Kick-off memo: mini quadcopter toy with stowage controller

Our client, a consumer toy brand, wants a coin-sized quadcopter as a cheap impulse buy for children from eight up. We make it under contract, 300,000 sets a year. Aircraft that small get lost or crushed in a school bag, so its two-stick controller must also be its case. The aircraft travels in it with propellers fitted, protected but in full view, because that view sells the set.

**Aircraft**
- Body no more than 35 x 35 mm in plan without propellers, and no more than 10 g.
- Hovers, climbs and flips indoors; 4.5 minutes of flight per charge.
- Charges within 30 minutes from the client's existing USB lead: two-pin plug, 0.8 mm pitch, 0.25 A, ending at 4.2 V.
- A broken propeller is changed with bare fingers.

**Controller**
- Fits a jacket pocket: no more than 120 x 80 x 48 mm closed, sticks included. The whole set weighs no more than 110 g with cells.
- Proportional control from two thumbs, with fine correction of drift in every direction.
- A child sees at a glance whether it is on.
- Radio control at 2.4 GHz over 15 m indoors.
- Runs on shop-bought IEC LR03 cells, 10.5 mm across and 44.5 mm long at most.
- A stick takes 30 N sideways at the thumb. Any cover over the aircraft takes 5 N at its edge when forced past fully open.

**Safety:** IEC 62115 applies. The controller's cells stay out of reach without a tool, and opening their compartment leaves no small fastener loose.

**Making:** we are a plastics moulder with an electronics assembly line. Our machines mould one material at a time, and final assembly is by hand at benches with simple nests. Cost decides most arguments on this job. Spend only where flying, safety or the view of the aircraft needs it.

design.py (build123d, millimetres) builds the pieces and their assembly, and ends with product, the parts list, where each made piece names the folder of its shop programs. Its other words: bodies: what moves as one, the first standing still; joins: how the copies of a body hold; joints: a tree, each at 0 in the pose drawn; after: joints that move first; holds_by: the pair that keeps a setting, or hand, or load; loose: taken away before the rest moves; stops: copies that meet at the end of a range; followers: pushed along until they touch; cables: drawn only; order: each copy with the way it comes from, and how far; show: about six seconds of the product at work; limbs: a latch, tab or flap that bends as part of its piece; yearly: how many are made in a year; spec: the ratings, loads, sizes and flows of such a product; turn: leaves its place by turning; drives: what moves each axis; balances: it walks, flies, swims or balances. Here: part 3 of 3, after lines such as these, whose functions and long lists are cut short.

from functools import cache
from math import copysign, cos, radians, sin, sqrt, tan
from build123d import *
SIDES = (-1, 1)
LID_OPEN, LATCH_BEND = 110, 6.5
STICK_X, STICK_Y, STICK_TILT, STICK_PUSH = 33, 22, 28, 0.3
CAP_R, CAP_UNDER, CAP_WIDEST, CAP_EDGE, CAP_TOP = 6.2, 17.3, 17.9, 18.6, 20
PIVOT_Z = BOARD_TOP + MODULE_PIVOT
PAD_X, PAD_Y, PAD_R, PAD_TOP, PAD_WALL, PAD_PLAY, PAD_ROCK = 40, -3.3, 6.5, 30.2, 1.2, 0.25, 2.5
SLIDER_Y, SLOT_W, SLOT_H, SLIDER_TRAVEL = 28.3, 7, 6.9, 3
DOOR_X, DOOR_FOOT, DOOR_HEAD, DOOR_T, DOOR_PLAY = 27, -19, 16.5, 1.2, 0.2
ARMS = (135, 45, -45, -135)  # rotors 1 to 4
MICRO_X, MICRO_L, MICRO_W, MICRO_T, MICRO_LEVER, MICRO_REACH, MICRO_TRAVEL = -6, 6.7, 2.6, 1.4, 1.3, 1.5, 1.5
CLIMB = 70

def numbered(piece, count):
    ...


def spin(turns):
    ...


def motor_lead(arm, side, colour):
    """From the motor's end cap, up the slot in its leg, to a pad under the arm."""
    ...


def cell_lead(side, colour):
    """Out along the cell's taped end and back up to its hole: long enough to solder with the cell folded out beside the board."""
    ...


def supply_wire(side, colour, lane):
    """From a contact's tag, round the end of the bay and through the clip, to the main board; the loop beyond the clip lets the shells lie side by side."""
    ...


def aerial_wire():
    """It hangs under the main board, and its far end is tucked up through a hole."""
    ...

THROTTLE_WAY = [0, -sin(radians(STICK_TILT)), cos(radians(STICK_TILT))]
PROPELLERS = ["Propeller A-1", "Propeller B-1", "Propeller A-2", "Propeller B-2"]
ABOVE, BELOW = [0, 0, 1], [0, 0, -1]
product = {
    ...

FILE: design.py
    # Aircraft: the 3.7 V cell (0.9 A hovering, 1.6 A at the flight program's cap) reaches the flight board by its red and black leads. A P-channel MOSFET lies in the plus:
    # the slide switch pulls its gate to the minus, and a resistor to the plus holds it off otherwise. The charge socket lies on the cell's side of it, all else behind it.
    # Each motor hangs on the switched rail by two leads and is switched on its low side by a MOSFET of over 2 A. The same rail feeds a 3.0 V regulator (30 mA) for processor, gyro, radio and LEDs.
    # A blocked rotor draws 1.4 A: the processor reads the cell's sag on its divider and shuts all four motors within 0.5 s. The cell's own circuit opens on a short, at 4 A, below 2.8 V and above 4.28 V.
    # The socket takes the set's USB lead, an accessory with a moulded grip on its plug; the charger in that lead gives 0.25 A (3C) and ends at 4.2 V.
    # Controller: two AAA cells (3 V, 30 mA, 65 mA with the buzzer) reach the main board by a red and a black wire; a resettable fuse and the slider lie in the plus.
    # Sticks and trim switches go to the processor's inputs; the radio has a quarter-wave wire aerial, whose far end is not connected. There is no stop button.
    "cables": [
        *[motor_lead(arm, side, colour) for arm, pair in zip(ARMS, [("red", "blue"), ("white", "black")] * 2) for side, colour in zip(SIDES, pair)],
        cell_lead(1, "red"), cell_lead(-1, "black"),
        supply_wire(-1, "red", 0), supply_wire(1, "black", 1),
        aerial_wire(),
    ],
    # The aircraft is built on its back, with the canopy as its nest. The motors' leads are soldered while the board's underside lies open and dead, then the cell's;
    # the cell is folded on to its pads, and the cradle closes over it all. The controller is built face down, after the lid's pin is in, whose axis the sticks would block.
    # The supply wires are soldered and clipped with the shells side by side.
    "order": [
        {"group": "flight electronics", "steps": [
            {"put": ["Flight board-1"]},
            {"put": ["Flight transistor-1"], "from": ABOVE, "travel": 10},
            {"put": ["Flight processor-1", "Charge socket-1"], "from": BELOW, "travel": 10},
            {"put": ["Flight switch-1", "Flight switch lever-1"], "from": BELOW, "travel": 10}]},
        {"group": "padded cell", "steps": [{"put": ["Flight cell-1"]}, {"put": ["Foam pad-1", "Switch pad-1"], "from": ABOVE, "travel": 10}]},
        {"group": "aircraft", "steps": [
            {"put": ["Canopy-1"]},
            {"put": ["@flight electronics"], "from": BELOW, "travel": 15},
            *[{"put": [f"Motor can-{k}", f"Motor shaft-{k}"], "from": BELOW, "travel": 20} for k in (1, 2, 3, 4)],
            {"put": ["@padded cell"], "from": BELOW, "travel": 15},
            {"put": ["Cradle-1"], "from": BELOW, "travel": 20},
            {"put": PROPELLERS, "from": ABOVE, "travel": 10}]},
        {"group": "main electronics", "steps": [
            {"put": ["Main board-1"]},
            *[{"put": [f"Trim switch-{k}", f"Trim button-{k}"], "from": ABOVE, "travel": 15} for k in range(1, 9)],
            *[{"put": [f"Stick module-{k}", f"Stick yoke-{k}", f"Stick lever-{k}"], "from": ABOVE, "travel": 20} for k in (1, 2)],
            {"put": ["Power switch-1", "Power lever-1"], "from": ABOVE, "travel": 20},
            {"put": ["Power LED-1"], "from": ABOVE, "travel": 20},
            {"put": ["Stick dome-1"], "from": THROTTLE_WAY, "travel": 25},
            {"put": ["Stick dome-2"], "from": ABOVE, "travel": 25}]},
        {"group": "bridge", "steps": [{"put": ["Bridge contact-1"]}, {"put": ["Cell spring-1"], "from": [1, 0, 0], "travel": 8}]},
        {"group": "minus", "steps": [{"put": ["End contact-2"]}, {"put": ["Cell spring-2"], "from": [-1, 0, 0], "travel": 8}]},
        {"group": "back", "steps": [
            {"put": ["Rear shell-1"]},
            *[{"put": [plate], "from": BELOW, "travel": 25} for plate in ("End contact-1", "@minus", "@bridge")]]},
        {"put": ["Front shell-1"]},
        {"put": ["@aircraft"], "from": ABOVE, "travel": 35},
        {"put": ["Lid-1"], "from": ABOVE, "travel": 20},
        {"put": ["Hinge pin-1"], "from": [1, 0, 0], "travel": 60},
        {"put": [*numbered("Trim pad", 2), "Slider-1"], "from": BELOW, "travel": 30},
        {"put": ["@main electronics"], "from": BELOW, "travel": 35},
        {"put": numbered("Board screw", 4), "from": BELOW, "travel": 15},
        {"put": ["@back"], "from": BELOW, "travel": 25},
        {"put": numbered("Case screw", 4), "from": BELOW, "travel": 25},
        {"put": numbered("AAA cell", 2), "from": BELOW, "travel": 20},
        {"put": ["Battery door-1"], "turn": {"at": [0, DOOR_HEAD, 0.5], "axis": [1, 0, 0], "angle": 12}, "path": [[0, -1.7, -0.36], [0, 0, -15]]},
        {"put": ["Door screw-1"], "from": BELOW, "travel": 12},
        {"put": ["Thumb cap-1"], "from": THROTTLE_WAY, "travel": 15},
        {"put": ["Thumb cap-2"], "from": ABOVE, "travel": 15},
    ],
    "show": [
        {"move": {"power": SLIDER_TRAVEL, "catch": LATCH_BEND}, "seconds": 0.4},
        {"move": {"lid": LID_OPEN}, "seconds": 0.9},
        {"move": {"catch": 0, "flight.slide": CLIMB / 2, "flight switch": MICRO_TRAVEL}, "seconds": 0.8},
        {"light": True, "seconds": 0.2},
        {"move": {"throttle.turn": 2 * STICK_TILT, "flight.slide": CLIMB, **spin(3)}, "seconds": 1.2, "steady": True},
        {"move": {"throttle.turn": STICK_TILT, "roll.slide": STICK_PUSH, **spin(4)}, "seconds": 0.4, "steady": True},
        {"move": {"roll.slide": 0, "pitch": -STICK_TILT, "flight.turn": 360, **spin(7)}, "seconds": 1.2, "steady": True},
        {"move": {"pitch": 0, "yaw": 20, "roll.turn": 20, "right pad.tilt": PAD_ROCK, "flight.slide": 0.7 * CLIMB, **spin(9)}, "seconds": 0.9, "steady": True},
    ],
    "spec": {"grams": 91, "volts": 3.7, "watts": 3.7, "run_hours": 0.075,
             "loads": [{"joint": "lid", "newtons": 5}, {"on": "Thumb cap-2", "newtons": 30, "way": [1, 0, 0], "at": [STICK_X, STICK_Y, PIVOT_Z + CAP_WIDEST]}]},
}
